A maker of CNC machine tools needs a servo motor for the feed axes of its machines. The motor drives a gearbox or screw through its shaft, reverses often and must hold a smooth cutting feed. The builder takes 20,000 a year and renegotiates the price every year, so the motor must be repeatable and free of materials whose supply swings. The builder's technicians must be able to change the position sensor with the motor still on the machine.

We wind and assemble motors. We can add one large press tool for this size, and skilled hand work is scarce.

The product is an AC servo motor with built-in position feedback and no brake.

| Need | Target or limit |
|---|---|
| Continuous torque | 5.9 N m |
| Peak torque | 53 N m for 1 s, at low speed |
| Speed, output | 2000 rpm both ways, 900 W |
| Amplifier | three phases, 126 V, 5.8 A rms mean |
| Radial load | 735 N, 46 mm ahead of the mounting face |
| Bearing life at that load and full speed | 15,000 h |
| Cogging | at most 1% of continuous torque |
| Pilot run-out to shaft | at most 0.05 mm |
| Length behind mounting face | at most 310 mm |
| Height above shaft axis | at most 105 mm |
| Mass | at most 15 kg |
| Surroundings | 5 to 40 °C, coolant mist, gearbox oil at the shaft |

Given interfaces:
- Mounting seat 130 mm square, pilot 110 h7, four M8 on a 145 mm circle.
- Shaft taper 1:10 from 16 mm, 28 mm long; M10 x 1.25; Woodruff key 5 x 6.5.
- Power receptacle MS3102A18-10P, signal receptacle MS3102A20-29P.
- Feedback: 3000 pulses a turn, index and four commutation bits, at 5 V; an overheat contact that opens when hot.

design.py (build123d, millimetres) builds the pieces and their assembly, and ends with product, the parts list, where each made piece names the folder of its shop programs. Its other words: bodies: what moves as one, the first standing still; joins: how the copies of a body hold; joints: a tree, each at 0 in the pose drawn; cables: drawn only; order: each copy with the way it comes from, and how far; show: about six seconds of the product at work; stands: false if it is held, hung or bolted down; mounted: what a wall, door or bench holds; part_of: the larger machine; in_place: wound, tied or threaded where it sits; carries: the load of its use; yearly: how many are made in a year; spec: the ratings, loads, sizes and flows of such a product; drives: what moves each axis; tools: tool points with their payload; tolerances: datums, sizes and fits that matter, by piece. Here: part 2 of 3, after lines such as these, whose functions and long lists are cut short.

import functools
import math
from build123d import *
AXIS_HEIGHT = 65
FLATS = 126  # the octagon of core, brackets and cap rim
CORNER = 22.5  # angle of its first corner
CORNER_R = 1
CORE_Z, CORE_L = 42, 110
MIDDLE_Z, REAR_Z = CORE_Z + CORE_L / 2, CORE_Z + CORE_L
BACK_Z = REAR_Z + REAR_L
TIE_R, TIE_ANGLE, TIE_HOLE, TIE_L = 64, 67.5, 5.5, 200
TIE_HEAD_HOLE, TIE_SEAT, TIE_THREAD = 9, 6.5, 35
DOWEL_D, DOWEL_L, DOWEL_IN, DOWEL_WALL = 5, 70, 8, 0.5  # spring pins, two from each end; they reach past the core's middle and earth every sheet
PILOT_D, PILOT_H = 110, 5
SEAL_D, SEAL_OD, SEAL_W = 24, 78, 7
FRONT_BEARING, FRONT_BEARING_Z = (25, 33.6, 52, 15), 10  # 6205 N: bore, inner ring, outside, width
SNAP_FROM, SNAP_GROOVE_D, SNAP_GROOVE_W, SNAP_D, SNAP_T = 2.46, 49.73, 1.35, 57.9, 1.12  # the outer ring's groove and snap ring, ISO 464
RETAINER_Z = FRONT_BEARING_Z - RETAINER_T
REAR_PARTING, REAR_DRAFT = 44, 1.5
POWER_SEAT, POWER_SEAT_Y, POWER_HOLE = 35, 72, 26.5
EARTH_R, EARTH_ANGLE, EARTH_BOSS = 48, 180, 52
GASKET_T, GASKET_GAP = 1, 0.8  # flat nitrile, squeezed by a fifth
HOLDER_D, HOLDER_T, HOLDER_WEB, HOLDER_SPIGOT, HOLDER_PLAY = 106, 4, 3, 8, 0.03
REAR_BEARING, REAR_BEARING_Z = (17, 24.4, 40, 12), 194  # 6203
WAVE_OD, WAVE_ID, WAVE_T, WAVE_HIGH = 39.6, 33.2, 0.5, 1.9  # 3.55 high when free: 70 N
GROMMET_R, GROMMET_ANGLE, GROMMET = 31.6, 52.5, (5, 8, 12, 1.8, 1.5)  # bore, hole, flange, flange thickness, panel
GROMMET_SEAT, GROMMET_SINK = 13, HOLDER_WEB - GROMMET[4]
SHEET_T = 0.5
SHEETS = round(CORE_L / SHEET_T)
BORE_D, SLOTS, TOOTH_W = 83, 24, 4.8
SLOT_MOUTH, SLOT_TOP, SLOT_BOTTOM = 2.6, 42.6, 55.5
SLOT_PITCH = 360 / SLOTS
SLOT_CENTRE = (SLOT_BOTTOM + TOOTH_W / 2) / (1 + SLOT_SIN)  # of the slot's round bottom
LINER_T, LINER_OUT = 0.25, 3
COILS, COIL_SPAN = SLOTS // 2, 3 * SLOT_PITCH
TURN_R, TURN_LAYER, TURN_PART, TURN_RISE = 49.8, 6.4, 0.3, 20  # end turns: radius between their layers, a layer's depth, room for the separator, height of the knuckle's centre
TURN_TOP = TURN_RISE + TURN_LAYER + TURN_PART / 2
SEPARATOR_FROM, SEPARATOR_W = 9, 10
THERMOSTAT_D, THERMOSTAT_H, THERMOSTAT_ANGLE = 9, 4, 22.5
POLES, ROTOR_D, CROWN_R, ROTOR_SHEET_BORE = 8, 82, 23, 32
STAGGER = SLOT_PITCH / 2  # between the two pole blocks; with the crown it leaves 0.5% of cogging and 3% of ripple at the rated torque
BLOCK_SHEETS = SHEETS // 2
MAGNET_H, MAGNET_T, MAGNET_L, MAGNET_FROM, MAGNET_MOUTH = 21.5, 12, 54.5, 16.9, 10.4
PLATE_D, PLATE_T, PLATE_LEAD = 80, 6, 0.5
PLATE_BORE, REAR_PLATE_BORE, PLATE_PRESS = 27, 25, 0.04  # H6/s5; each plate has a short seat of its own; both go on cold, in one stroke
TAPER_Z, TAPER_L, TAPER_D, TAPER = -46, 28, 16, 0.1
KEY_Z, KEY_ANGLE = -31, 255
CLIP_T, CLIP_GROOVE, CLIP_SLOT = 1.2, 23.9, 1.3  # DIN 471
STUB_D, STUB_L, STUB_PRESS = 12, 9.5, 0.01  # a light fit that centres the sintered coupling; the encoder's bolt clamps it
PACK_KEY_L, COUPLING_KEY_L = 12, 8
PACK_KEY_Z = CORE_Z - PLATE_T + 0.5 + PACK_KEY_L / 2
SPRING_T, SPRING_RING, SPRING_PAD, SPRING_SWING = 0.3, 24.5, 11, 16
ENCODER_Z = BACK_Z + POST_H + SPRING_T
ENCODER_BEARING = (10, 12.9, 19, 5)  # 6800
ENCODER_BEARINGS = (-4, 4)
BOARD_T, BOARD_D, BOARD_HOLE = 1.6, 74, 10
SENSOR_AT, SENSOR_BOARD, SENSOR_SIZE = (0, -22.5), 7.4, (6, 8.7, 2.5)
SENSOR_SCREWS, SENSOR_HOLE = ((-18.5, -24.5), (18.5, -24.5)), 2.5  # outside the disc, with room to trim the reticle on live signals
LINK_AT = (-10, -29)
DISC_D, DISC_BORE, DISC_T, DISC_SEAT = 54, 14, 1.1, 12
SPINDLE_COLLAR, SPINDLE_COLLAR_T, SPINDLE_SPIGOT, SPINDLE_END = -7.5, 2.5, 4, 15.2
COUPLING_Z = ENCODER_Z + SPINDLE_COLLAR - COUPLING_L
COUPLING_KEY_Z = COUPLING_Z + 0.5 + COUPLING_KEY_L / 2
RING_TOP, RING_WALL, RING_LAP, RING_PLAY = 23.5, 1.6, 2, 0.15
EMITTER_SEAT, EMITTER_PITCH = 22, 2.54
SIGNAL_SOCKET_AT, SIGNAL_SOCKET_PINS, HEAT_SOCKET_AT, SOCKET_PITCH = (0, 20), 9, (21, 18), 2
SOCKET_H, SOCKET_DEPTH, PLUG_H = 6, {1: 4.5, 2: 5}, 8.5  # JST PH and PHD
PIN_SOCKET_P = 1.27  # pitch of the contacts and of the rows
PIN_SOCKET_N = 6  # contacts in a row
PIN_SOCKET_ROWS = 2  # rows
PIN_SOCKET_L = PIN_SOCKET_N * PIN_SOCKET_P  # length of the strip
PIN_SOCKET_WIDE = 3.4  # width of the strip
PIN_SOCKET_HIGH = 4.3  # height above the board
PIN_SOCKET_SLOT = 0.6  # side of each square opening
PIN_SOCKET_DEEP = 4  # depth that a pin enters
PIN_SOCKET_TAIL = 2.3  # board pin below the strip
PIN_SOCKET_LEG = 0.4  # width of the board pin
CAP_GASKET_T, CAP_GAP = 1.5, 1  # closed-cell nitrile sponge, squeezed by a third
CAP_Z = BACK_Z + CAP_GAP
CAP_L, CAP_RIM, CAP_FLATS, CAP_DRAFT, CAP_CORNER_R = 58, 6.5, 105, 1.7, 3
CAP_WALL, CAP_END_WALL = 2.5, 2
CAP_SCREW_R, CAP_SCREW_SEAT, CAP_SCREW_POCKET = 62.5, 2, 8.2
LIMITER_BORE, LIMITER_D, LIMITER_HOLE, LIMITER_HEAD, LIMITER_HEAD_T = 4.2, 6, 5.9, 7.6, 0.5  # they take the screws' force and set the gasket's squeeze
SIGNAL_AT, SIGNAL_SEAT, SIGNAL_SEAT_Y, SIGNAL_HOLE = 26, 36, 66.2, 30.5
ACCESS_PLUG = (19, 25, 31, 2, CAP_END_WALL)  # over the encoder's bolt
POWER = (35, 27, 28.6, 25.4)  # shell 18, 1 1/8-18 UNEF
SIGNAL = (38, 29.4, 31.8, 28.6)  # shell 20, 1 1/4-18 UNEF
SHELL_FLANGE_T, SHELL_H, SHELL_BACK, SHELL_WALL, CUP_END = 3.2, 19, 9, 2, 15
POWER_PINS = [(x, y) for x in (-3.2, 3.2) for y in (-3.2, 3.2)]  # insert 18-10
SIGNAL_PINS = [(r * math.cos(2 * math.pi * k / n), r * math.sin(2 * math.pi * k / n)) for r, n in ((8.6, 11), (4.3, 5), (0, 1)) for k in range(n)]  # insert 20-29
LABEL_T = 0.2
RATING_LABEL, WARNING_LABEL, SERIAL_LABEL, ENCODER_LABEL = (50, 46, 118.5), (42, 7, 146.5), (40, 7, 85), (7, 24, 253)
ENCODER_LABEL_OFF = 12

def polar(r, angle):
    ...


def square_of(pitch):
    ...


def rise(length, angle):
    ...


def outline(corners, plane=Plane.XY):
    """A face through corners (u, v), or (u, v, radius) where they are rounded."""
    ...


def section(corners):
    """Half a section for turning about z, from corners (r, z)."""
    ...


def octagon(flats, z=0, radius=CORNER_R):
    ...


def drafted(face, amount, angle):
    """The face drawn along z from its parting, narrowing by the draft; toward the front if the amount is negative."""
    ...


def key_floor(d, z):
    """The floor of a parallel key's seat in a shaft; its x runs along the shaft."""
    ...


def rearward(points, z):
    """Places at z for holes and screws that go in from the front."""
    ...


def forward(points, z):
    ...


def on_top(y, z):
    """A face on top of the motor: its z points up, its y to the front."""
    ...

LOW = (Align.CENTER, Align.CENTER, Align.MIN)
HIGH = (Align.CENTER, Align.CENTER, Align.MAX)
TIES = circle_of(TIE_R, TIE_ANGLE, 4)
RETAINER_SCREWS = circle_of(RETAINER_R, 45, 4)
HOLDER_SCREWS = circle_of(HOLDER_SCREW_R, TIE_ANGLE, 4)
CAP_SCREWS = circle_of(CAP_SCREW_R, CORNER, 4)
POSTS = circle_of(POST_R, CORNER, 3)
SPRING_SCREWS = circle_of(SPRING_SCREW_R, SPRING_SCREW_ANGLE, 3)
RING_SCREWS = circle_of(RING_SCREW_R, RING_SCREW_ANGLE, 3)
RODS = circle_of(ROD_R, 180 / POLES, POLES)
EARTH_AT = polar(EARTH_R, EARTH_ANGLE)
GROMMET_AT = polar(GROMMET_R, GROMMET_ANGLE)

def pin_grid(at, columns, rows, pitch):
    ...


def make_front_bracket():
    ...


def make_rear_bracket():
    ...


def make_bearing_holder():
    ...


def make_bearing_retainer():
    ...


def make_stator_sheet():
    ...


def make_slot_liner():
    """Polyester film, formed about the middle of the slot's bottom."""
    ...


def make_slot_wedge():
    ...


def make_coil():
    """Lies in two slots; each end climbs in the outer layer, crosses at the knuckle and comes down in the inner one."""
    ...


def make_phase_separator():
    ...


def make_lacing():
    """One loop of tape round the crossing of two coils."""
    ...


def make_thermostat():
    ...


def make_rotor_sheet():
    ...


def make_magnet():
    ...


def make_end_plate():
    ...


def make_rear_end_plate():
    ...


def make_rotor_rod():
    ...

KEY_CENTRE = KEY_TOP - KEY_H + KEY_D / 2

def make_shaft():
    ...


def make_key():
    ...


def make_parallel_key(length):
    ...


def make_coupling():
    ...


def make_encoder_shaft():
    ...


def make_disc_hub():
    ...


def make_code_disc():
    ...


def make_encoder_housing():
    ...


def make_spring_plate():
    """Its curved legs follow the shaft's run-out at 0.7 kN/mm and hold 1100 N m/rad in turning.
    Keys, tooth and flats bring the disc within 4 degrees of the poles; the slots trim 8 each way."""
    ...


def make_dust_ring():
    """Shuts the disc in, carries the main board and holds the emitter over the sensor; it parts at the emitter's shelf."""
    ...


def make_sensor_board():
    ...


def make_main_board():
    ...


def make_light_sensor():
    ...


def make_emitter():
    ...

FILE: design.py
LINK_ROW, LINK_ROWS = pin_grid((0, 0), PIN_SOCKET_N, 1, PIN_SOCKET_P), pin_grid((0, 0), 1, PIN_SOCKET_ROWS, PIN_SOCKET_P)  # 5 V runs in one row, 0 V in the other
LINK_HEADER_H = RING_TOP - SENSOR_BOARD - BOARD_T - PIN_SOCKET_HIGH - 0.5


def make_link_pins():
    with BuildPart() as pins:
        with Locations(*forward(LINK_ROW, -BOARD_T - 0.5)):
            Box(0.4, 0.4, BOARD_T + 0.5 + LINK_HEADER_H + 3.5, align=LOW)
    return pins.part


def make_link_body():
    with BuildPart() as body:
        Box(PIN_SOCKET_L, PIN_SOCKET_WIDE, LINK_HEADER_H, align=LOW)
        with Locations(*LINK_ROWS):
            add(make_link_pins(), mode=Mode.SUBTRACT)
    return body.part


def make_pin_socket_strip():
    places = pin_grid((0, 0), PIN_SOCKET_N, PIN_SOCKET_ROWS, PIN_SOCKET_P)
    with BuildPart() as strip:
        Box(PIN_SOCKET_L, PIN_SOCKET_WIDE, PIN_SOCKET_HIGH, align=LOW)
        with BuildSketch(Plane.XY.offset(PIN_SOCKET_HIGH)):
            with Locations(*places):
                Rectangle(PIN_SOCKET_SLOT, PIN_SOCKET_SLOT)
        extrude(amount=-PIN_SOCKET_DEEP, mode=Mode.SUBTRACT)
        with BuildSketch(Plane.XY.offset(PIN_SOCKET_HIGH)):
            with Locations(*places):
                Rectangle(1.5 * PIN_SOCKET_SLOT, 1.5 * PIN_SOCKET_SLOT)
        extrude(amount=-0.3 * PIN_SOCKET_SLOT, taper=45, mode=Mode.SUBTRACT)  # leads the pin in
        with Locations(*LINK_ROWS):
            add(make_pin_socket_contacts(), mode=Mode.SUBTRACT)
    return strip.part


def make_pin_socket_contacts():
    with BuildPart() as contacts:
        with Locations(*LINK_ROW):
            Box(PIN_SOCKET_LEG, 0.25, PIN_SOCKET_TAIL, align=HIGH)
            Box(PIN_SOCKET_LEG, PIN_SOCKET_SLOT, PIN_SOCKET_HIGH - 1, align=LOW)
            with Locations((0, 0, PIN_SOCKET_HIGH - PIN_SOCKET_DEEP)):
                Box(PIN_SOCKET_LEG, 0.36, PIN_SOCKET_DEEP, align=LOW, mode=Mode.SUBTRACT)  # a fork that grips the pin
    return contacts.part


def plug_body(columns, rows):
    """A plug's outline with its key rib."""
    with BuildSketch() as body:
        Rectangle(SOCKET_PITCH * columns + 0.8, SOCKET_DEPTH[rows] - 1.1)
        with Locations((0, SOCKET_DEPTH[rows] / 2 - 0.45)):
            Rectangle(1.6, 1.6)
    return body.sketch


def make_socket(columns, rows):
    with BuildPart() as socket:
        Box(SOCKET_PITCH * columns + 1.9, SOCKET_DEPTH[rows], SOCKET_H, align=LOW)
        extrude(Pos(0, 0, 1.5) * plug_body(columns, rows), amount=SOCKET_H, mode=Mode.SUBTRACT)
        with Locations(*forward(pin_grid((0, 0), columns, rows, SOCKET_PITCH), -2.6)):
            Box(0.5, 0.5, 8, align=LOW)
    return socket.part


def make_plug(columns, rows):
    with BuildPart() as plug:
        extrude(Pos(0, 0, 1.5) * plug_body(columns, rows), amount=PLUG_H - 1.5)
        with Locations(*forward(pin_grid((0, 0), columns, rows, SOCKET_PITCH), 1.5)):
            Box(0.5, 0.5, 4.5, align=LOW, mode=Mode.SUBTRACT)
    return plug.part


# ---- Cap
def signal_cores():
    with BuildPart() as cores:
        Cone(SIGNAL_HOLE / 2 - 0.3, SIGNAL_HOLE / 2, 13, align=HIGH)
        with Locations(*square_of(SIGNAL[1])):
            Cone(1.15, 1.25, 9.5, align=HIGH)  # for thread-forming screws
    return cores.part


def make_cap():
    shelf, half = CAP_RIM - CAP_WALL, SIGNAL_SEAT / 2
    seat = on_top(SIGNAL_SEAT_Y, SIGNAL_AT)
    with BuildPart() as cap:
        add(drafted(octagon(FLATS, CAP_RIM, CORNER_R + 0.5), -CAP_RIM, 1))
        extrude(octagon(CAP_FLATS, CAP_RIM, CAP_CORNER_R + 1.5), amount=CAP_L - CAP_RIM, taper=CAP_DRAFT)
        fillet(cap.faces().filter_by(Plane.XY).sort_by(Axis.Z)[1].inner_wires()[0].edges(), 0.8)
        fillet(cap.faces().sort_by(Axis.Z)[-1].edges(), 2)
        # seat of the signal receptacle
        extrude(outline([(half + 0.2, SIGNAL_AT - CAP_RIM), (-half - 0.2, SIGNAL_AT - CAP_RIM), (0.3 - half, -half, 3), (half - 0.3, -half, 3)], seat), amount=SIGNAL_SEAT_Y - CAP_FLATS / 2 + CAP_WALL, dir=(0, -1, 0))
        extrude(octagon(FLATS - 2 * CAP_WALL - 0.2, 0, CORNER_R), amount=shelf, taper=1, mode=Mode.SUBTRACT)
        extrude(octagon(CAP_FLATS - 2 * CAP_WALL + 2 * rise(CAP_WALL, CAP_DRAFT), shelf, CAP_CORNER_R), amount=CAP_L - CAP_END_WALL - shelf, taper=CAP_DRAFT, mode=Mode.SUBTRACT)
        fillet(cap.faces().filter_by(Plane.XY).sort_by(Axis.Z)[-2].edges(), 1)
        for width, top in ((24.8, FLATS / 2 - 1.7), (SIGNAL_SEAT - 2 * CAP_WALL, SIGNAL_SEAT_Y - 10.5)):  # the seat is cored out between and under its screws
            with BuildSketch():
                with Locations((0, top)):
                    RectangleRounded(width, 20, 1, align=(Align.CENTER, Align.MAX))
            extrude(amount=SIGNAL_AT + half - CAP_WALL, taper=0.6, mode=Mode.SUBTRACT)
        with PolarLocations(CAP_SCREW_R - 1, 4, CORNER):
            Cone(5.6, 5.7, shelf, align=LOW)  # they press the gasket all round the screws
        with Locations(*CAP_SCREWS):
            Cylinder(LIMITER_HOLE / 2, CAP_SCREW_SEAT, align=LOW, mode=Mode.SUBTRACT)
        with Locations(*forward(CAP_SCREWS, CAP_SCREW_SEAT)):
            Cone(CAP_SCREW_POCKET / 2 - 0.1, CAP_SCREW_POCKET / 2, CAP_RIM - CAP_SCREW_SEAT, align=LOW, mode=Mode.SUBTRACT)
        with Locations(seat):
            add(signal_cores(), mode=Mode.SUBTRACT)
        with Locations((0, 0, CAP_L)):
            Cylinder(ACCESS_PLUG[1] / 2, CAP_END_WALL, align=HIGH, mode=Mode.SUBTRACT)
    return cap.part


CAP_GASKET_FLATS, CAP_GASKET_BORE, CAP_GASKET_HOLE = FLATS - 0.2, HOLDER_D + 2, LIMITER_D + 0.6


def make_cap_gasket():
    with BuildPart() as gasket:
        with BuildSketch():
            add(octagon(CAP_GASKET_FLATS))
            Circle(CAP_GASKET_BORE / 2, mode=Mode.SUBTRACT)
            with Locations(*CAP_SCREWS):
                Circle(CAP_GASKET_HOLE / 2, mode=Mode.SUBTRACT)
        extrude(amount=CAP_GASKET_T)
    return gasket.part


def make_label(size):
    with BuildPart() as label:
        with BuildSketch():
            RectangleRounded(*size[:2], 1.5)
        extrude(amount=LABEL_T)
    return label.part


# ---- Standard parts and bought units
def make_receptacle_shell(size):
    flange, pitch, thread, barrel = size
    top, crest, turn = SHELL_FLANGE_T + SHELL_H, thread / 2, 25.4 / 18
    ridges = [c for k in range(9) for c in ((crest - 0.6, 7.5 + k * turn), (crest, 7.5 + (k + 0.4) * turn), (crest, 7.5 + (k + 0.6) * turn))]
    with BuildPart() as shell:
        with BuildSketch():
            RectangleRounded(flange, flange, 3.5)
            with Locations(*square_of(pitch)):
                Circle(1.6, mode=Mode.SUBTRACT)
        extrude(amount=SHELL_FLANGE_T)
        revolve(section([(0, -SHELL_BACK), (barrel / 2, -SHELL_BACK), (barrel / 2, 1), (crest - 0.6, 1), *ridges, (crest - 0.6, 7.5 + 9 * turn), (crest - 0.3, top - 1), (crest - 1, top), (0, top)]), Axis.Z)
        revolve(section([(0, -SHELL_BACK), (barrel / 2 - 1.2, -SHELL_BACK), (barrel / 2 - 1.2, SHELL_FLANGE_T), (crest - SHELL_WALL, SHELL_FLANGE_T), (crest - SHELL_WALL, top), (0, top)]), Axis.Z, mode=Mode.SUBTRACT)
        with Locations((0, SHELL_WALL - crest, SHELL_FLANGE_T)):
            Box(2, 2, SHELL_H - 1, align=LOW)  # key
    return shell.part


def make_receptacle_insert(size, pins, pin_d):
    with BuildPart() as insert:
        with BuildSketch(Plane.XY.offset(-SHELL_BACK)):
            Circle(size[3] / 2 - 1.2)
            with Locations(*pins):
                Circle(pin_d / 2, mode=Mode.SUBTRACT)
        extrude(amount=SHELL_BACK + SHELL_FLANGE_T)
    return insert.part


def make_receptacle_pins(pins, pin_d, tip):
    r = pin_d / 2
    with BuildPart() as pin:
        revolve(section([(0, -CUP_END), (r + 0.5, -CUP_END), (r + 0.5, -SHELL_BACK), (r, -SHELL_BACK), (r, tip, 0.9 * r), (0, tip)]), Axis.Z)
    with BuildPart() as contacts:
        with Locations(*pins):
            add(pin.part)
    return contacts.part


def make_receptacle_gasket(size):
    flange, pitch, _, barrel = size
    with BuildPart() as gasket:
        with BuildSketch():
            RectangleRounded(flange, flange, 3.5)
            Circle(barrel / 2 + 0.4, mode=Mode.SUBTRACT)
            with Locations(*square_of(pitch)):
                Circle(1.6, mode=Mode.SUBTRACT)
        extrude(amount=GASKET_T)
    return gasket.part


SPRING_AT = (SEAL_D / 2 + 2.4, 2.4)  # the seal's garter spring


def make_oil_seal():
    """Its open side faces the gearbox; z = 0 is that face."""
    r, rim = SEAL_D / 2, SEAL_OD / 2
    with BuildPart() as seal:
        revolve(section([(rim, 0.3), (rim, SEAL_W - 0.6), (rim - 0.4, SEAL_W), (r + 1.6, SEAL_W), (r + 1.3, 4.6), (r, 2), (r + 1, 0.8), (r + 2.2, 0.8), (r + 2.2, 1.5), (r + 1.7, 2.4), (r + 2.4, 3.3), (r + 2.6, 5.2),
                         (r + 6, 5.2), (r + 6, 0.4), (r + 6.4, 0), (26, 0), (27.5, 0.8), (31, 0.8), (32.5, 0), (rim - 0.3, 0)]), Axis.Z)
        for radius, count, first in ((35.5, 10, 14), (23.5, 6, 12)):  # dimples in pairs, where the mould held the steel case
            for side in (-1, 1):
                with PolarLocations(radius, count, first + side * math.degrees(1.2 / radius)):
                    Cylinder(0.6, 1, mode=Mode.SUBTRACT)
    return seal.part


def make_oil_seal_spring():
    with BuildPart() as spring:
        with Locations((0, 0, SPRING_AT[1])):
            Torus(SPRING_AT[0], 0.56)
    return spring.part


def make_inner_ring(bearing):
    bore, ring, _, width = bearing
    with BuildPart() as inner:
        Cylinder(ring / 2, width, align=LOW)
        Hole(bore / 2)
        chamfer(inner.edges().filter_by(GeomType.CIRCLE).group_by(SortBy.RADIUS)[0], 0.3)
        with Locations((0, 0, width / 2)):
            Torus(ring / 2 + width / 8, width / 4 + 0.02, mode=Mode.SUBTRACT)  # raceway
    return inner.part


def make_outer_ring(bearing):
    _, ring, outside, width = bearing
    with BuildPart() as outer:
        Cylinder(outside / 2, width, align=LOW)
        chamfer(outer.edges().filter_by(GeomType.CIRCLE), 0.3)
        Hole(ring / 2 + 0.25)
        with Locations((0, 0, width / 2)):
            Torus(ring / 2 + width / 8, width / 4)
    return outer.part


def make_grooved_ring():
    with BuildPart() as outer:
        add(make_outer_ring(FRONT_BEARING))
        with BuildSketch(Plane.XY.offset(SNAP_FROM)):
            Circle(SNAP_D / 2)
            Circle(SNAP_GROOVE_D / 2, mode=Mode.SUBTRACT)
        extrude(amount=SNAP_GROOVE_W, mode=Mode.SUBTRACT)
    return outer.part


def make_snap_ring():
    with BuildPart() as ring:
        with BuildSketch():
            Circle(SNAP_D / 2)
            Circle(SNAP_GROOVE_D / 2, mode=Mode.SUBTRACT)
            Rectangle(4, SNAP_D, align=(Align.CENTER, Align.MIN), mode=Mode.SUBTRACT)
        extrude(amount=SNAP_T)
    return ring.part


def make_limiter():
    with BuildPart() as limiter:
        Cylinder(LIMITER_HEAD / 2, LIMITER_HEAD_T, align=LOW)
        Cylinder(LIMITER_D / 2, CAP_SCREW_SEAT + CAP_GAP, align=HIGH)
        chamfer(limiter.faces().sort_by(Axis.Z)[0].edges(), 0.1)
        Hole(LIMITER_BORE / 2)
    return limiter.part


def make_wave_washer():
    wave = (WAVE_HIGH - WAVE_T) / 2
    edge = lambda r: Edge.make_spline([(*polar(r, a), wave + polar(wave, 3 * a)[0]) for a in range(0, 360, 10)], periodic=True)
    with BuildPart() as washer:
        extrude(Face.make_surface_from_curves(edge(WAVE_ID / 2), edge(WAVE_OD / 2)), amount=WAVE_T, dir=(0, 0, 1))
    return washer.part


def make_circlip():
    inner, lug, band, wide, gap = CLIP_GROOVE / 2, 4.4, 3, 4, 4.2
    across = (gap + wide) / 2
    with BuildPart() as ring:
        with BuildSketch():
            with Locations((0, 0.2 * band)):
                Circle(inner + 0.8 * band)
            with Locations((-across, -0.6 * inner), (across, -0.6 * inner)):
                Rectangle(wide, inner + lug, align=(Align.CENTER, Align.MAX))
            Circle(inner + lug, mode=Mode.INTERSECT)
            Circle(inner, mode=Mode.SUBTRACT)
            Rectangle(gap, inner + 2 * lug, align=(Align.CENTER, Align.MAX), mode=Mode.SUBTRACT)
            with Locations((-across, -inner - 1.8), (across, -inner - 1.8)):
                Circle(1, mode=Mode.SUBTRACT)  # for the pliers
        extrude(amount=CLIP_T)
    return ring.part


def make_grommet(size, skin=0):
    """The panel's outer face lies on z = 0."""
    bore, hole, flange, lip, panel = size
    with BuildPart() as grommet:
        revolve(section([(bore / 2, lip), (flange / 2, lip, 0.4 * lip), (flange / 2, 0), (hole / 2, 0), (hole / 2, -panel), (flange / 2, -panel, 0.4 * lip), (flange / 2, -panel - lip, 0.4 * lip), (bore / 2, -panel - lip)]), Axis.Z)
        if skin:
            with Locations((0, 0, lip)):
                Cylinder(bore / 2, skin, align=HIGH)
    return grommet.part


TERMINAL_T, TERMINAL_L = 0.8, 12


def make_earth_terminal():
    with BuildPart() as terminal:
        with BuildSketch():
            Circle(4.25)
            Rectangle(7.6, 3.4, align=(Align.MIN, Align.CENTER))
            Circle(2.15, mode=Mode.SUBTRACT)
        extrude(amount=TERMINAL_T)
        with BuildSketch(Plane.YZ.offset(7)):
            with Locations((0, 2)):
                Circle(2)
                Circle(2 - TERMINAL_T, mode=Mode.SUBTRACT)
        extrude(amount=TERMINAL_L - 7)
    return terminal.part


def make_cap_screw(d, length):
    """ISO 4762."""
    head, key = {3: (5.5, 2.5), 4: (7, 3), 5: (8.5, 4)}[d]
    with BuildPart() as screw:
        revolve(section([(0, -length), (0.38 * d, -length), (d / 2, 0.12 * d - length), (d / 2, 0), (head / 2, 0), (head / 2, 0.9 * d), (0.45 * head, d), (0, d)]), Axis.Z)
        with BuildSketch(Plane.XY.offset(d)):
            RegularPolygon(key / 2, 6, major_radius=False)
        extrude(amount=-0.55 * d, mode=Mode.SUBTRACT)
    return screw.part


def make_pan_screw(d, length):
    """ISO 7045; the size 2.9 is a tapping screw."""
    head, high, point = {2: (4, 1.6, 0.24), 2.9: (5.5, 2.4, 1.15), 3: (5.6, 2.4, 0.36), 4: (8, 3.1, 0.48)}[d]
    with BuildPart() as screw:
        revolve(section([(0, -length), (d / 2 - point, -length), (d / 2, point * (2 if d == 2.9 else 1) - length), (d / 2, 0), (head / 2, 0), (head / 2, high, 0.55 * high), (0, high)]), Axis.Z)
        with BuildSketch(Plane.XY.offset(high)):
            Rectangle(0.55 * head, 0.12 * head)
            Rectangle(0.12 * head, 0.55 * head)
        extrude(amount=-0.55 * high, mode=Mode.SUBTRACT)
    return screw.part


WASHER_T = 0.8


def make_washer():
    with BuildPart() as washer:  # ISO 7089, M4
        Cylinder(4.5, WASHER_T, align=LOW)
        Hole(2.15)
    return washer.part


LOCK_WASHER_T = 0.9


def make_lock_washer():
    with BuildPart() as washer:  # DIN 127 B, M4, pressed flat
        Cylinder(3.8, LOCK_WASHER_T, align=LOW)
        Hole(2.3)
        with Locations(Location((-3.8, 0, LOCK_WASHER_T / 2), (30, 0, 0))):
            Box(3.8, 0.3, 4 * LOCK_WASHER_T, mode=Mode.SUBTRACT)
    return washer.part


def make_dowel():
    with BuildPart() as dowel:  # ISO 13337, as driven in; it is 5.4 across when free
        revolve(section([(DOWEL_D / 2 - r, z) for r, z in ((DOWEL_WALL, 0), (0.25, 0), (0, 1), (0, DOWEL_L - 1), (0.25, DOWEL_L), (DOWEL_WALL, DOWEL_L))]), Axis.Z)
        Box(DOWEL_D, 0.6, DOWEL_L, align=(Align.MAX, Align.CENTER, Align.MIN), mode=Mode.SUBTRACT)
    return dowel.part


# ---- Places in the product
MOTOR = Location(Plane(origin=(0, 0, AXIS_HEIGHT), x_dir=(-1, 0, 0), z_dir=(0, 1, 0)))
FLIP = Rot(180, 0, 0)
POWER_FACE = Location(on_top(POWER_SEAT_Y + GASKET_GAP, REAR_Z + REAR_PARTING))
SIGNAL_FACE = Location(on_top(SIGNAL_SEAT_Y + GASKET_GAP, CAP_Z + SIGNAL_AT))
MAIN_BOARD_TOP = ENCODER_Z + RING_TOP + BOARD_T
LINK_HEADER, LINK_SOCKET = Pos(*LINK_AT, ENCODER_Z + SENSOR_BOARD + BOARD_T), Pos(*LINK_AT, ENCODER_Z + RING_TOP) * FLIP
EARTH = Pos(*EARTH_AT, REAR_Z + EARTH_BOSS) * Rot(0, 0, EARTH_ANGLE + 90) * FLIP


def at(z, angle=0, xy=(0, 0)):
    return MOTOR * Rot(0, 0, angle) * Pos(*xy, z)


def on_rotor(z, angle=0, xy=(0, 0)):
    return at(z, KEY_ANGLE + angle, xy)


if __name__ == "__main__":
    stator_sheet, rotor_sheet, liner, wedge, coil, lacing = make_stator_sheet(), make_rotor_sheet(), make_slot_liner(), make_slot_wedge(), make_coil(), make_lacing()
    separator, magnet, limiter, rod, dowel, washer = make_phase_separator(), make_magnet(), make_limiter(), make_rotor_rod(), make_dowel(), make_washer()
    small_inner, small_outer = make_inner_ring(ENCODER_BEARING), make_outer_ring(ENCODER_BEARING)
    link_pins, link_contacts = make_link_pins(), make_pin_socket_contacts()
    tie_bolt, m4x12, m4x8 = make_cap_screw(5, TIE_L), make_cap_screw(4, 12), make_cap_screw(4, 8)
    m3x10, m3x6, m3x25, m2x6, tapping = make_pan_screw(3, 10), make_pan_screw(3, 6), make_pan_screw(3, 25), make_pan_screw(2, 6), make_pan_screw(2.9, 13)
    ends = (at(CORE_Z) * Rot(0, 180, 0), at(REAR_Z))
    blocks = (on_rotor(CORE_Z, -STAGGER / 2), on_rotor(REAR_Z, STAGGER / 2) * FLIP)  # each from its end plate inward
    cap_side = CAP_FLATS / 2 - rise(ENCODER_LABEL[2] - CAP_Z - CAP_RIM, CAP_DRAFT)
    assembly = Compound(children=[
        at(0) * make_front_bracket(),  # Front bracket-1
        at(REAR_Z) * make_rear_bracket(),  # Rear bracket-1
        *[at(CORE_Z + k * SHEET_T) * stator_sheet for k in range(SHEETS)],  # Stator sheet
        *[at(CORE_Z - LINER_OUT, k * SLOT_PITCH, (SLOT_CENTRE, 0)) * liner for k in range(SLOTS)],  # Slot liner
        *[at(CORE_Z - LINER_OUT, k * SLOT_PITCH, (SLOT_TOP, 0)) * wedge for k in range(SLOTS)],  # Slot wedge
        *[at(MIDDLE_Z, 2 * k * SLOT_PITCH) * coil for k in range(COILS)],  # Coil
        *[end * Pos(0, 0, SEPARATOR_FROM) * separator for end in ends],  # Phase separator
        *[at(z, (2 * k + 0.5) * SLOT_PITCH) * way * lacing for z, way in ((CORE_Z, FLIP), (REAR_Z, Pos())) for k in range(COILS)],  # Lacing
        at(REAR_Z + TURN_TOP, THERMOSTAT_ANGLE, (TURN_R, 0)) * make_thermostat(),  # Thermostat-1
        *[at(z, CORNER + 90 * k, (TIE_R, 0)) * dowel for z, corners in ((CORE_Z - DOWEL_IN, (0, 2)), (REAR_Z + DOWEL_IN - DOWEL_L, (1, 3))) for k in corners],  # Dowel
        *[MOTOR * place * tie_bolt for place in rearward(TIES, TIE_SEAT)],  # Tie bolt
        MOTOR * EARTH * make_earth_terminal(),  # Earth terminal-1
        MOTOR * EARTH * Pos(0, 0, TERMINAL_T) * make_lock_washer(),  # Earth washer-1
        MOTOR * EARTH * Pos(0, 0, TERMINAL_T + LOCK_WASHER_T) * make_pan_screw(4, 8),  # Earth screw-1
        on_rotor(0) * make_shaft(),  # Shaft-1
        on_rotor(KEY_Z, 0, (KEY_CENTRE, 0)) * make_key(),  # Key-1
        on_rotor(0) * Location(key_floor(PLATE_BORE, PACK_KEY_Z)) * make_parallel_key(PACK_KEY_L),  # Pack key-1
        on_rotor(0) * Location(key_floor(STUB_D, COUPLING_KEY_Z)) * make_parallel_key(COUPLING_KEY_L),  # Coupling key-1
        *[block * Pos(0, 0, k * SHEET_T) * rotor_sheet for block in blocks for k in range(BLOCK_SHEETS)],  # Rotor sheet
        *[block * Rot(0, 0, 360 * k / POLES) * Pos(MAGNET_FROM, 0, 0) * magnet for block in blocks for k in range(POLES)],  # Magnet
        on_rotor(CORE_Z - PLATE_T) * make_end_plate(),  # End plate-1
        on_rotor(REAR_Z) * make_rear_end_plate(),  # Rear end plate-1
        *[on_rotor(CORE_Z - PLATE_T, 0, xy) * rod for xy in RODS],  # Rotor rod
        on_rotor(FRONT_BEARING_Z) * make_inner_ring(FRONT_BEARING),  # Front bearing inner ring-1
        at(FRONT_BEARING_Z) * make_grooved_ring(),  # Front bearing outer ring-1
        at(FRONT_BEARING_Z + SNAP_FROM) * make_snap_ring(),  # Snap ring-1
        on_rotor(FRONT_BEARING_Z - CLIP_T) * make_circlip(),  # Circlip-1
        at(RETAINER_Z) * make_bearing_retainer(),  # Bearing retainer-1
        *[MOTOR * place * m4x12 for place in rearward(RETAINER_SCREWS, RETAINER_Z)],  # Retainer screw
        at(-PILOT_H) * make_oil_seal(),  # Oil seal-1
        at(-PILOT_H) * make_oil_seal_spring(),  # Oil seal spring-1
        on_rotor(REAR_BEARING_Z) * make_inner_ring(REAR_BEARING),  # Rear bearing inner ring-1
        at(REAR_BEARING_Z) * make_outer_ring(REAR_BEARING),  # Rear bearing outer ring-1
        at(REAR_BEARING_Z + REAR_BEARING[3]) * make_wave_washer(),  # Wave washer-1
        at(BACK_Z) * make_bearing_holder(),  # Bearing holder-1
        *[at(BACK_Z + HOLDER_T, 0, xy) * m4x12 for xy in HOLDER_SCREWS],  # Holder screw
        at(BACK_Z + HOLDER_T - GROMMET_SINK, 0, GROMMET_AT) * make_grommet(GROMMET),  # Lead grommet-1
        MOTOR * POWER_FACE * Pos(0, 0, -GASKET_GAP) * make_receptacle_gasket(POWER),  # Power gasket-1
        MOTOR * POWER_FACE * make_receptacle_shell(POWER),  # Power receptacle shell-1
        MOTOR * POWER_FACE * make_receptacle_insert(POWER, POWER_PINS, 2.4),  # Power receptacle insert-1
        MOTOR * POWER_FACE * make_receptacle_pins(POWER_PINS, 2.4, 19),  # Power receptacle pins-1
        *[MOTOR * POWER_FACE * Pos(*xy, SHELL_FLANGE_T) * m3x10 for xy in square_of(POWER[1])],  # Power receptacle screw
        on_rotor(COUPLING_Z) * make_coupling(),  # Coupling-1
        at(ENCODER_Z) * make_encoder_housing(),  # Encoder housing-1
        *[on_rotor(ENCODER_Z + z) * small_inner for z in ENCODER_BEARINGS],  # Encoder bearing inner ring
        *[at(ENCODER_Z + z) * small_outer for z in ENCODER_BEARINGS],  # Encoder bearing outer ring
        on_rotor(ENCODER_Z) * make_encoder_shaft(),  # Encoder shaft-1
        on_rotor(ENCODER_Z) * make_disc_hub(),  # Disc hub-1
        on_rotor(ENCODER_Z + DISC_SEAT) * make_code_disc(),  # Code disc-1
        on_rotor(ENCODER_Z + SPINDLE_END) * make_cap_screw(4, 35),  # Encoder bolt-1
        at(ENCODER_Z + SENSOR_BOARD) * make_sensor_board(),  # Sensor board-1
        at(ENCODER_Z + SENSOR_BOARD + BOARD_T, 0, SENSOR_AT) * make_light_sensor(),  # Light sensor-1
        MOTOR * LINK_HEADER * make_link_body(),  # Link header body-1
        *[MOTOR * LINK_HEADER * Pos(*row) * link_pins for row in LINK_ROWS],  # Link header pins
        MOTOR * LINK_SOCKET * make_pin_socket_strip(),  # Link socket strip-1
        *[MOTOR * LINK_SOCKET * Pos(*row) * link_contacts for row in LINK_ROWS],  # Link socket contacts
        *[at(ENCODER_Z + SENSOR_BOARD + BOARD_T, 0, xy) * m2x6 for xy in SENSOR_SCREWS],  # Sensor board screw
        at(ENCODER_Z) * make_dust_ring(),  # Dust ring-1
        at(ENCODER_Z + EMITTER_SEAT, 0, SENSOR_AT) * make_emitter(),  # Emitter-1
        at(ENCODER_Z + RING_TOP) * make_main_board(),  # Main board-1
        *[at(MAIN_BOARD_TOP, 0, xy) * m3x25 for xy in RING_SCREWS],  # Main board screw
        at(MAIN_BOARD_TOP, 0, SIGNAL_SOCKET_AT) * make_socket(SIGNAL_SOCKET_PINS, 2),  # Signal socket-1
        at(MAIN_BOARD_TOP, 0, SIGNAL_SOCKET_AT) * make_plug(SIGNAL_SOCKET_PINS, 2),  # Signal plug-1
        at(MAIN_BOARD_TOP, 0, HEAT_SOCKET_AT) * make_socket(2, 1),  # Overheat socket-1
        at(MAIN_BOARD_TOP, 0, HEAT_SOCKET_AT) * make_plug(2, 1),  # Overheat plug-1
        at(ENCODER_Z - SPRING_T) * make_spring_plate(),  # Spring plate-1
        *[MOTOR * place * m3x6 for place in rearward(SPRING_SCREWS, ENCODER_Z - SPRING_T)],  # Spring plate screw

        *[at(ENCODER_Z, 0, xy) * washer for xy in POSTS],  # Phasing washer
        *[at(ENCODER_Z + WASHER_T, 0, xy) * m4x8 for xy in POSTS],  # Phasing screw
        at(BACK_Z) * make_cap_gasket(),  # Cap gasket-1
        at(CAP_Z) * make_cap(),  # Cap-1
        *[at(CAP_Z + CAP_SCREW_SEAT, 0, xy) * limiter for xy in CAP_SCREWS],  # Limiter
        *[at(CAP_Z + CAP_SCREW_SEAT + LIMITER_HEAD_T, 0, xy) * m4x12 for xy in CAP_SCREWS],  # Cap screw
        at(CAP_Z + CAP_L) * make_grommet(ACCESS_PLUG, 0.8),  # Access plug-1
        MOTOR * SIGNAL_FACE * Pos(0, 0, -GASKET_GAP) * make_receptacle_gasket(SIGNAL),  # Signal gasket-1
        MOTOR * SIGNAL_FACE * make_receptacle_shell(SIGNAL),  # Signal receptacle shell-1
        MOTOR * SIGNAL_FACE * make_receptacle_insert(SIGNAL, SIGNAL_PINS, 1.6),  # Signal receptacle insert-1
        MOTOR * SIGNAL_FACE * make_receptacle_pins(SIGNAL_PINS, 1.6, 14),  # Signal receptacle pins-1
        *[MOTOR * SIGNAL_FACE * Pos(*xy, SHELL_FLANGE_T) * tapping for xy in square_of(SIGNAL[1])],  # Signal receptacle screw
        MOTOR * Location(on_top(FLATS / 2, RATING_LABEL[2])) * make_label(RATING_LABEL),  # Rating label-1
        MOTOR * Location(on_top(FLATS / 2, WARNING_LABEL[2])) * make_label(WARNING_LABEL),  # Warning label-1
        MOTOR * Location(on_top(FLATS / 2, SERIAL_LABEL[2])) * make_label(SERIAL_LABEL),  # Serial label-1
        at(0, 45) * Location(on_top(cap_side, ENCODER_LABEL[2])) * Rot(CAP_DRAFT, 0, 0) * Pos(ENCODER_LABEL_OFF, 0, 0) * make_label(ENCODER_LABEL),  # Encoder label-1
    ])


def world(x, y, z):
    return [round(-x, 2), round(z, 2), round(AXIS_HEIGHT + y, 2)]


def way(x, y, z):
    return [round(-x, 3), round(z, 3), round(y, 3)]


def copies(piece, count):
    return [f"{piece}-{k + 1}" for k in range(count)]


def put(names, source, travel):
    return {"put": [f"{names}-1"] if isinstance(names, str) else names, "from": source, "travel": travel}


def made(folder, material, finish, **more):
    return {"folder": folder, "material": material, "finish": finish, **more}


def bought(name, material, finish, grams, **more):
    return {"bought": name, "material": material, "finish": finish, "grams": grams, **more}


def lead(d, colour, *stations):
    """A wire through stations (point, heading)."""
    return {"d": d, "finish": f"{colour} plastic", "through": [["frame", world(*point), way(*heading)] for point, heading in stations]}


def around(r, angle, z, sense=1, climb=0):
    """A station on a circle about the shaft."""
    return (*polar(r, angle), z), (*polar(sense, angle + 90), climb)


FRONT, REAR, UP = way(0, 0, -1), way(0, 0, 1), way(0, 1, 0)
AHEAD, BACK, DOWN = (0, 0, -1), (0, 0, 1), (0, -1, 0)
KNUCKLE_Z = REAR_Z + TURN_TOP
PHASES = {"red": 82.5, "white": 112.5, "black": 52.5}  # U, V, W: the knuckle of each phase's first coil


def hairpin(r, angle, sense, out, back):
    """Stations of a loop of slack along the wall, from the level out to the level back."""
    apex = angle + sense * math.degrees(abs(out - back) / 2 / r)
    return around(r, angle, out, sense), ((*polar(r, apex), (out + back) / 2), AHEAD if back < out else BACK), around(r, angle, back, -sense)


def power_leads():
    cup = lambda i, j: ((3.2 * i, POWER_SEAT_Y + GASKET_GAP - CUP_END, REAR_Z + REAR_PARTING + 3.2 * j), DOWN)
    knuckle = lambda colour, sense, off=0: around(TURN_R + off, PHASES[colour], KNUCKLE_Z - off / 4, sense, -0.8)
    barrel = tuple((EARTH * Pos(TERMINAL_L, 0, 2)).position)
    inner, outer, low, high = TURN_R - 3, TURN_R + 5.5, KNUCKLE_Z + 6, REAR_Z + REAR_PARTING + 4.5
    return [lead(2.4, "red", cup(1, -1), around(inner + 1, 75, high - 5, -1, 0.4), *hairpin(inner, 58, -1, high, low), around(inner + 1, 69, low - 0.5, 1, -0.1), knuckle("red", 1)),
            lead(2.4, "white", cup(-1, -1), around(inner + 1, 105, high - 5, 1, 0.4), *hairpin(inner, 130, 1, high, low), knuckle("white", -1)),
            lead(2.4, "black", cup(1, 1), around(TURN_R, 75, high - 0.5, -1), around(outer, 56, high, -1), *hairpin(outer, 34, -1, high, low), knuckle("black", 1, 3.5)),
            lead(2.4, "green", cup(-1, 1), around(TURN_R, 105, high - 0.5), around(outer, 127, high - 3, 1, -0.4), around(outer, 155, low + 1), around(outer, 180, low + 1),
                 *hairpin(outer - 2.5, 207, 1, low + 1, barrel[2]), (barrel, (0, 1, 0)))]


def coil_links():
    """Four coils in series in each phase, and the star point."""
    links = []
    for first, r in zip(PHASES.values(), (TURN_R - 5.5, TURN_R + 5.5, TURN_R)):
        top = KNUCKLE_Z - (0 if r == TURN_R else 3)
        for start in (first - 3, first - 93, first - 183):
            links.append(lead(1.6, "yellow", around(r, start, top, -1, 0.6), around(r, start - 15, KNUCKLE_Z + 1.5, -1), around(r, start - 42, KNUCKLE_Z + (6 if start == 49.5 else 1.5), -1),
                              around(r, start - 69, KNUCKLE_Z + 1.5, -1), around(r, start - 84, top, -1, -0.6)))
    return links + [lead(1.6, "yellow", around(TURN_R + 2.5, a, KNUCKLE_Z - 0.5, 1, 0.6), around(TURN_R + 2.5, a + 15, KNUCKLE_Z + 3), around(TURN_R + 2.5, a + 30, KNUCKLE_Z - 0.5, 1, -0.6)) for a in (142.5, 172.5)]


def thermostat_leads():
    leads = []
    for side, pin in zip((-0.7, 0.7), pin_grid(HEAT_SOCKET_AT, 2, 1, SOCKET_PITCH)[::-1]):
        swing = lambda r: polar(r, GROMMET_ANGLE + math.degrees(side / r))
        leads.append(lead(1, "blue", ((*polar(TURN_R + 2 * side, THERMOSTAT_ANGLE), KNUCKLE_Z + THERMOSTAT_H), BACK), around(TURN_R - 3 + side, 35, KNUCKLE_Z + 13, 1, 0.5),
                          ((*swing(GROMMET_R), BACK_Z - 12), BACK), ((*swing(GROMMET_R), BACK_Z + HOLDER_T + 1), BACK), ((*swing(GROMMET_R + 4.5), BACK_Z + HOLDER_T + 5.5), (*polar(1, GROMMET_ANGLE), 0)),
                          ((*swing(GROMMET_R + 9), ENCODER_Z + 3), BACK), ((*swing(GROMMET_R + 9), MAIN_BOARD_TOP + PLUG_H - 1), BACK),
                          ((*swing(GROMMET_R + 3), MAIN_BOARD_TOP + PLUG_H + 6), (*polar(-1, GROMMET_ANGLE + 20), 0)), ((*pin, MAIN_BOARD_TOP + PLUG_H), AHEAD)))
    return leads


def signal_leads():
    """They loop round the encoder, so that the cap lifts clear of the plug."""
    colours = ("red", "black", "blue", "white", "green", "yellow", "orange", "brown", "grey")
    pairs = zip(sorted(SIGNAL_PINS), pin_grid(SIGNAL_SOCKET_AT, SIGNAL_SOCKET_PINS, 2, SOCKET_PITCH))
    cups, plug = SIGNAL_SEAT_Y + GASKET_GAP - CUP_END, MAIN_BOARD_TOP + PLUG_H
    leads = []
    for k, ((x, y), (u, v)) in enumerate(pairs):
        z, r, back = CAP_Z + SIGNAL_AT - y, 45.5 - k / 4, plug + 4 + k / 4
        leads.append(lead(1, colours[k // 2], ((x, cups, z), DOWN), around(r, 102 - math.degrees(x / r), z), ((*polar(r, 136 + 1.5 * (k % 5)), plug - 2), BACK),
                          ((u - 5 - k / 4, v + 1, back), (1, -0.2, 0)), ((u, v, plug), AHEAD)))
    return leads


POWER_UNIT = "MS3102A18-10P box receptacle, 4 pins, 500 V 23 A continuous"
SIGNAL_UNIT = "MS3102A20-29P box receptacle, 17 pins, 500 V 13 A"
SEAL_UNIT = "rotary shaft seal 24 x 78 x 7, steel case, nbr"  # a size that the seal's maker makes to order
BEARING_UNIT = "sealed ball bearing 6205-2RS N, 25 x 52 x 15, with snap ring groove"
HEADER_UNIT = "stacking pin header 2x6, 1.27 mm pitch, 9.7 mm high, 1 A"
SOCKET_UNIT = "pin header, female 2x6, 1.27 mm pitch, 4.3 mm high"
BLACK, OLIVE = "#26262a paint", "#22261f paint"
ROTOR_SHEETS, MAGNETS, PLATES = copies("Rotor sheet", SHEETS), copies("Magnet", 2 * POLES), ["End plate-1", "Rear end plate-1"]
TURNING = ["Shaft-1", "Key-1", "Pack key-1", "Coupling key-1", *ROTOR_SHEETS, *MAGNETS, *PLATES, *copies("Rotor rod", POLES), "Front bearing inner ring-1", "Circlip-1",
           "Rear bearing inner ring-1", "Coupling-1", *copies("Encoder bearing inner ring", 2), "Encoder shaft-1", "Disc hub-1", "Code disc-1", "Encoder bolt-1"]
MID_SHEET = SHEETS // 2
LINK_PIN_ROWS, LINK_CONTACT_ROWS = copies("Link header pins", PIN_SOCKET_ROWS), copies("Link socket contacts", PIN_SOCKET_ROWS)


def pole_block(name, k, inward):
    """Half the sheets are stacked and bonded, and take eight magnets."""
    return {"group": name, "steps": [*[put([sheet], inward, 5) for sheet in ROTOR_SHEETS[k * BLOCK_SHEETS:][:BLOCK_SHEETS]], put(MAGNETS[k * POLES:][:POLES], inward, 65)]}


product = {
    "name": "AC servo motor 5.9 N m, 2000 rpm",
    "yearly": 20000,
    "part_of": "feed axis of a CNC machine",
    "stands": False,
    "mounted": ["Front bracket-1"],
    "pieces": {
        "Front bracket": made("front_bracket", "aluminium A380", "aluminium"),  # face and pilot stay bright, and the cast sides are painted black
        "Rear bracket": made("rear_bracket", "aluminium A380", BLACK),
        "Bearing holder": made("bearing_holder", "aluminium A380", "aluminium"),
        "Bearing retainer": made("bearing_retainer", "mild steel S235", "zinc steel"),
        "Stator sheet": made("stator_sheet", "electrical steel M400-50A", BLACK),  # the sheets are bare, and the baked core is sprayed as a whole
        "Slot liner": made("slot_liner", "PET", "white plastic", flexible=True),
        "Slot wedge": made("slot_wedge", "PET", "white plastic", flexible=True),
        "Rotor sheet": made("rotor_sheet", "electrical steel M400-50A", "steel"),
        "End plate": made("end_plate", "stainless steel 304", "stainless steel"),
        "Rear end plate": made("rear_end_plate", "stainless steel 304", "stainless steel"),
        "Rotor rod": made("rotor_rod", "stainless steel 304", "stainless steel", set=True),
        "Shaft": made("shaft", "steel C45", "steel"),
        "Coupling": made("coupling", "sintered steel", "steel"),
        "Encoder shaft": made("encoder_shaft", "free-cutting steel 11SMnPb30", "steel"),
        "Disc hub": made("disc_hub", "aluminium 6061-T6", "aluminium"),
        "Encoder housing": made("encoder_housing", "aluminium A380", "aluminium"),
        "Spring plate": made("spring_plate", "stainless spring steel 301", "stainless steel"),
        "Dust ring": made("dust_ring", "PBT-GF30", "black plastic"),
        "Sensor board": made("sensor_board", "FR4", "green"),
        "Main board": made("main_board", "FR4", "green"),
        "Cap": made("cap", "PBT-GF30", "#d8343a plastic"),
        "Cap gasket": made("cap_gasket", "foam", "black rubber"),
        "Rating label": made("rating_label", "PET", "#d2cc28 plastic"),
        "Warning label": made("warning_label", "PET", "#dcc85a plastic"),
        "Serial label": made("serial_label", "PET", "white plastic"),
        "Encoder label": made("encoder_label", "PET", "white plastic"),
        "Coil": bought("enamelled copper winding wire 2 x 0.95 mm, class F, 26 turns, 126 V 5.8 A", "copper", "copper", 120),
        "Phase separator": bought("glass cloth tape 10 x 0.3, class F", "fabric", "#e6dcb4 fabric", 1.3),
        "Lacing": bought("polyester lacing tape 2 x 0.3", "fabric", "white fabric", 0.05),
        "Thermostat": bought("bimetal winding thermostat, 125 C, opens when hot, 2.5 A, insulated", "phenolic", "white plastic", 1.5),
        "Magnet": bought(f"ferrite block magnet FB9H {MAGNET_L} x {MAGNET_H} x {MAGNET_T}, ground, magnetised, 0.43 T, 400 kA/m", "ferrite", "dark grey", 69),
        "Key": bought("Woodruff key ISO 3912 5 x 6.5", "steel C45", "steel", 3),
        "Pack key": bought(f"parallel key DIN6885 A 4 x 4 x {PACK_KEY_L}, steel C45", "steel C45", "bright steel", 1.4),
        "Coupling key": bought(f"parallel key DIN6885 A 4 x 4 x {COUPLING_KEY_L}, steel C45", "steel C45", "bright steel", 0.9),
        "Front bearing inner ring": bought(BEARING_UNIT, "bearing steel 100Cr6", "bright steel", 40),
        "Front bearing outer ring": bought(BEARING_UNIT, "bearing steel 100Cr6", "bright steel", 88),
        "Snap ring": bought("snap ring (circlip) DIN 5417 SP 52, 57.9 x 1.12", "spring steel", "blackened spring steel", 5.9),
        "Rear bearing inner ring": {"bought": "BEARING 6203"},
        "Rear bearing outer ring": {"bought": "BEARING 6203"},
        "Encoder bearing inner ring": {"bought": "BEARING 6800"},
        "Encoder bearing outer ring": {"bought": "BEARING 6800"},
        "Circlip": bought("shaft circlip DIN 471 25 x 1.2, groove 23.9 x 1.3", "spring steel", "blackened spring steel", 1.8),
        "Wave washer": bought("wave spring washer for bearing 6203, 39.6 x 33.2 x 0.5, 70 N", "spring steel", "bright steel", 1.4, flexible=True),
        "Oil seal": bought(SEAL_UNIT, "rubber NBR", "#4a4c50 rubber", 60),
        "Oil seal spring": bought(SEAL_UNIT, "spring steel", "bright steel", 0.4),
        "Lead grommet": bought("rubber grommet for an 8 mm hole, 8 x 5, 1.5 mm panel", "rubber", "black rubber", 0.4),
        "Access plug": bought("rubber grommet, blind, for a 25 mm hole, 25 x 19, 2 mm panel", "rubber", "black rubber", 3),
        "Power receptacle shell": bought(POWER_UNIT, "aluminium", OLIVE, 16),
        "Power receptacle insert": bought(POWER_UNIT, "phenolic", "black plastic", 7),
        "Power receptacle pins": bought(POWER_UNIT, "brass, silver-plated", "silver", 6),
        "Power gasket": bought("flange gasket for MS shell 18, 1 mm", "rubber NBR", "black rubber", 0.8),
        "Signal receptacle shell": bought(SIGNAL_UNIT, "aluminium", OLIVE, 18),
        "Signal receptacle insert": bought(SIGNAL_UNIT, "phenolic", "black plastic", 9),
        "Signal receptacle pins": bought(SIGNAL_UNIT, "brass, silver-plated", "silver", 11),
        "Signal gasket": bought("flange gasket for MS shell 20, 1 mm", "rubber NBR", "black rubber", 0.9),
        "Earth terminal": bought("crimp ring terminal M4, bare, 1.5-2.5 mm2", "copper, tinned", "tin", 0.7),
        "Code disc": bought("glass code disc 54 x 14 x 1.1, with a flat, 3000 lines, index, four commutation tracks and a clear track", "glass", "clear", 6),
        "Light sensor": bought("ten-channel photodiode array with reticle and amplifiers, push-pull A and B, light monitor, 0.2 to 2.8 V out, SO-14, 5 V 10 mA, rated to 125 C", "epoxy", "dark grey plastic", 0.2),
        "Emitter": bought("infrared LED 5 mm, 880 nm, 50 mA, parallel beam, rated to 100 C", "epoxy", "clear", 0.3),
        "Link header body": bought(HEADER_UNIT, "PA6", "black plastic", 0.15),
        "Link header pins": bought(HEADER_UNIT, "brass, gold flash", "gold", 0.12),
        "Link socket strip": bought(SOCKET_UNIT, "pbt, glass-filled", "black plastic", 0.09),
        "Link socket contacts": bought(SOCKET_UNIT, "phosphor bronze, gold flash", "gold", 0.03),
        "Signal socket": bought("keyed header JST PHD, 18 pins, 3 A", "PA6", "white plastic", 0.9),
        "Signal plug": bought("keyed crimp plug JST PHD, 18 ways, 3 A", "PA6", "white plastic", 1),
        "Overheat socket": bought("keyed header JST PH, 2 pins, 2 A", "PA6", "white plastic", 0.15),
        "Overheat plug": bought("keyed crimp plug JST PH, 2 ways, 2 A", "PA6", "white plastic", 0.15),
        "Dowel": bought(f"slotted spring pin ISO 13337 {DOWEL_D} x {DOWEL_L}, light duty, 10.4 kN", "spring steel", "oiled spring steel", 3.7, flexible=True),
        "Limiter": bought(f"headed, knurled compression limiter M4, {LIMITER_BORE} x {LIMITER_D} x {CAP_SCREW_SEAT + CAP_GAP}, head {LIMITER_HEAD}", "brass", "brass", 0.5),
        "Tie bolt": bought(f"socket head tie bolt M5 x {TIE_L}, class 10.9", "alloy steel", "blackened steel", 32, threads=[{"male": True, "d": 5, "pitch": 0.8, "from": [0, 0, TIE_THREAD - TIE_L], "to": [0, 0, -TIE_L]}]),
        "Retainer screw": {"bought": "ISO4762 M4x12"},
        "Holder screw": {"bought": "ISO4762 M4x12"},
        "Cap screw": {"bought": "ISO4762 M4x12", "finish": "blackened steel"},
        "Encoder bolt": {"bought": "ISO4762 M4x35"},
        "Phasing screw": {"bought": "ISO4762 M4x8"},
        "Phasing washer": {"bought": "ISO7089 M4"},
        "Earth washer": bought("spring lock washer M4, DIN 127 B, 4.1 x 7.6 x 0.9", "spring steel", "zinc steel", 0.2),
        "Earth screw": {"bought": "ISO7045 M4x8"},
        "Power receptacle screw": {"bought": "ISO7045 M3x10", "finish": "blackened steel"},
        "Signal receptacle screw": {"bought": "TAPPING 2.9x13", "finish": "blackened steel"},
        "Spring plate screw": {"bought": "ISO7045 M3x6"},
        "Main board screw": {"bought": "ISO7045 M3x25"},
        "Sensor board screw": {"bought": "ISO7045 M2x6"},
    },
    "bodies": {"frame": [], "rotor": TURNING},
    # Screws in metal go in with thread locker, except the earth screw, which has a lock washer; the core's two faces take liquid gasket.
    "joins": [
        *[[f"{piece}-{k}", f"{piece}-{k + 1}", "glue"] for piece in ("Stator sheet", "Rotor sheet") for k in range(1, SHEETS) if (piece, k) != ("Rotor sheet", BLOCK_SHEETS)],  # bonding varnish on the strip
        *[[name, f"Stator sheet-{MID_SHEET}", "glue"] for name in copies("Slot liner", SLOTS)],  # varnish bonds each liner, wedge and separator to all that it touches
        *[[f"Coil-{(k if k % 2 == 0 else k - 3) // 2 % COILS + 1}", f"Slot {piece}-{k + 1}", "glue"] for piece in ("liner", "wedge") for k in range(SLOTS)],
        *[[name, "Coil-1", "glue"] for name in copies("Phase separator", 2)],
        *[[f"Lacing-{k + 1}", f"Coil-{k % COILS + 1}", "tie"] for k in range(2 * COILS)],
        ["Thermostat-1", "Coil-1", "glue"],
        *[[name, "Front bracket-1" if k < 2 else "Rear bracket-1", "press"] for k, name in enumerate(copies("Dowel", 4))],
        *[[name, f"Stator sheet-{MID_SHEET}", "press"] for name in copies("Dowel", 4)],  # each grips the bare edges of 122 sheets
        *[[name, f"Rotor sheet-{SHEETS // 4 if k < POLES else 3 * SHEETS // 4}", "glue"] for k, name in enumerate(MAGNETS)],  # bonded over their whole length
        *[[name, f"Rotor sheet-{k}", "glue"] for name in copies("Rotor rod", POLES) for k in (SHEETS // 4, 3 * SHEETS // 4)],  # with the magnets' epoxy, over their whole length
        *[[name, plate, "stake"] for name in copies("Rotor rod", POLES) for plate in PLATES],
        *[[name, "Shaft-1", "press"] for name in PLATES],  # with retaining compound
        *[[name, "Shaft-1", "press"] for name in ("Front bearing inner ring-1", "Rear bearing inner ring-1", "Coupling-1", "Key-1", "Pack key-1", "Coupling key-1")],
        ["Circlip-1", "Shaft-1", "snap"],
        ["Snap ring-1", "Front bearing outer ring-1", "snap"],
        *[[name, "Cap-1", "press"] for name in copies("Limiter", 4)],
        ["Oil seal-1", "Front bracket-1", "press"],  # rim and lip are 0.3 and 1 tight before fitting
        ["Lead grommet-1", "Bearing holder-1", "snap"],
        ["Access plug-1", "Cap-1", "snap"],
        *[[name, "Encoder housing-1", "glue"] for name in copies("Encoder bearing outer ring", 2)],  # bonded, so that the bearings keep their play
        ["Encoder bearing inner ring-1", "Encoder shaft-1", "press"],  # pushed on by its inner ring, before it meets the housing
        *[[name, "Encoder shaft-1", "glue"] for name in ("Encoder bearing inner ring-2", "Disc hub-1")],  # both slide, and set under a weight of 10 N that preloads the bearings
        ["Code disc-1", "Disc hub-1", "glue"],
        *[[name, "Sensor board-1", "solder"] for name in ("Light sensor-1", *LINK_PIN_ROWS)],
        *[[name, "Main board-1", "solder"] for name in ("Emitter-1", "Signal socket-1", "Overheat socket-1", *LINK_CONTACT_ROWS)],
        ["Signal plug-1", "Signal socket-1", "press"],  # both plugs hold by a friction lock
        ["Overheat plug-1", "Overheat socket-1", "press"],
        *[[f"{name} label-1", f"Stator sheet-{round((size[2] - CORE_Z) / SHEET_T)}", "glue"] for name, size in (("Rating", RATING_LABEL), ("Warning", WARNING_LABEL), ("Serial", SERIAL_LABEL))],  # they stick to the paint over many sheets
        ["Encoder label-1", "Cap-1", "glue"],
    ],
    "joints": [{"name": "shaft", "type": "hinge", "on": "frame", "moves": "rotor", "at": world(0, 0, 0), "axis": FRONT}],
    # 104 turns a phase on 1.32 mWb a pole, less 3.4% for the stagger, give 1.12 N m/A and 136 V between lines at 2000 rpm when cold, and 8% less when hot.
    "drives": [{"joint": "shaft", "by": ["Coil-1", "Magnet-1"], "rated": 5.9, "peak": 53, "speed": 12000, "brake": False}],
    "tools": [{"on": "Shaft-1", "at": world(0, 0, TAPER_Z), "payload_kg": 75}],
    "carries": [{"on": ["Shaft-1"], "newtons": 735}],
    # Power, 3 x 126 V 5.8 A from the amplifier in the cabinet, whose stop circuit cuts it: power receptacle A, B, C to phases U, V, W in 2 mm2; D to the earth terminal.
    # The amplifier allows the peak of 59 A for 1 s at most and holds the mean to 5.8 A rms; that second warms the contacts by 10 K, the leads by 5 K and the winding by 11 K.
    # Earth: from the rear bracket through the dowels to every sheet of the core, and through the tie bolts to the front bracket.
    # The four leads are tied clear of the rotor, with slack to lift the receptacle out; the earth lead is the longest.
    # Winding: four coils in series a phase, joined by sleeved links; two more links make the star point.
    # Encoder, 5 V 0.15 A from the controller: signal receptacle J, K (+) and N, T (0 V), by the signal plug to the main board, which feeds the emitter and, by the link header, the sensor board.
    # Signals, by the same plug: A on A and D, B on B and E, index on F and G (RS-422); commutation bits on C, P, L, M; shield on H. The 17 leads lie side by side, without their crossings
    # Thermostat: two leads through the holder's grommet to the overheat plug, and across the main board to R and S, the amplifier's overheat input; it carries no motor current.
    "cables": [*power_leads(), *coil_links(), *thermostat_leads(), *signal_leads()],
    "order": [
        *[put([name], REAR, 5) for name in copies("Stator sheet", SHEETS)],
        put(["Dowel-1", "Dowel-2"], FRONT, 70),
        put(["Dowel-3", "Dowel-4"], REAR, 70),
        put(copies("Slot liner", SLOTS), REAR, 120),
        put(copies("Slot wedge", SLOTS), REAR, 120),
        *[{"put": [name], "in_place": "wound"} for name in copies("Coil", COILS)],  # wound on formers; one stroke draws them in through the slots' mouths and pushes the wedges in under them
        {"put": copies("Phase separator", 2), "in_place": "threaded"},
        {"put": copies("Lacing", 2 * COILS), "in_place": "tied"},
        put("Thermostat", REAR, 10),
        put("Front bracket", FRONT, 40),
        {"group": "rear end", "steps": [{"put": ["Rear bracket-1"]}, put("Earth terminal", FRONT, 60), put("Earth washer", FRONT, 60), put("Earth screw", FRONT, 65)]},
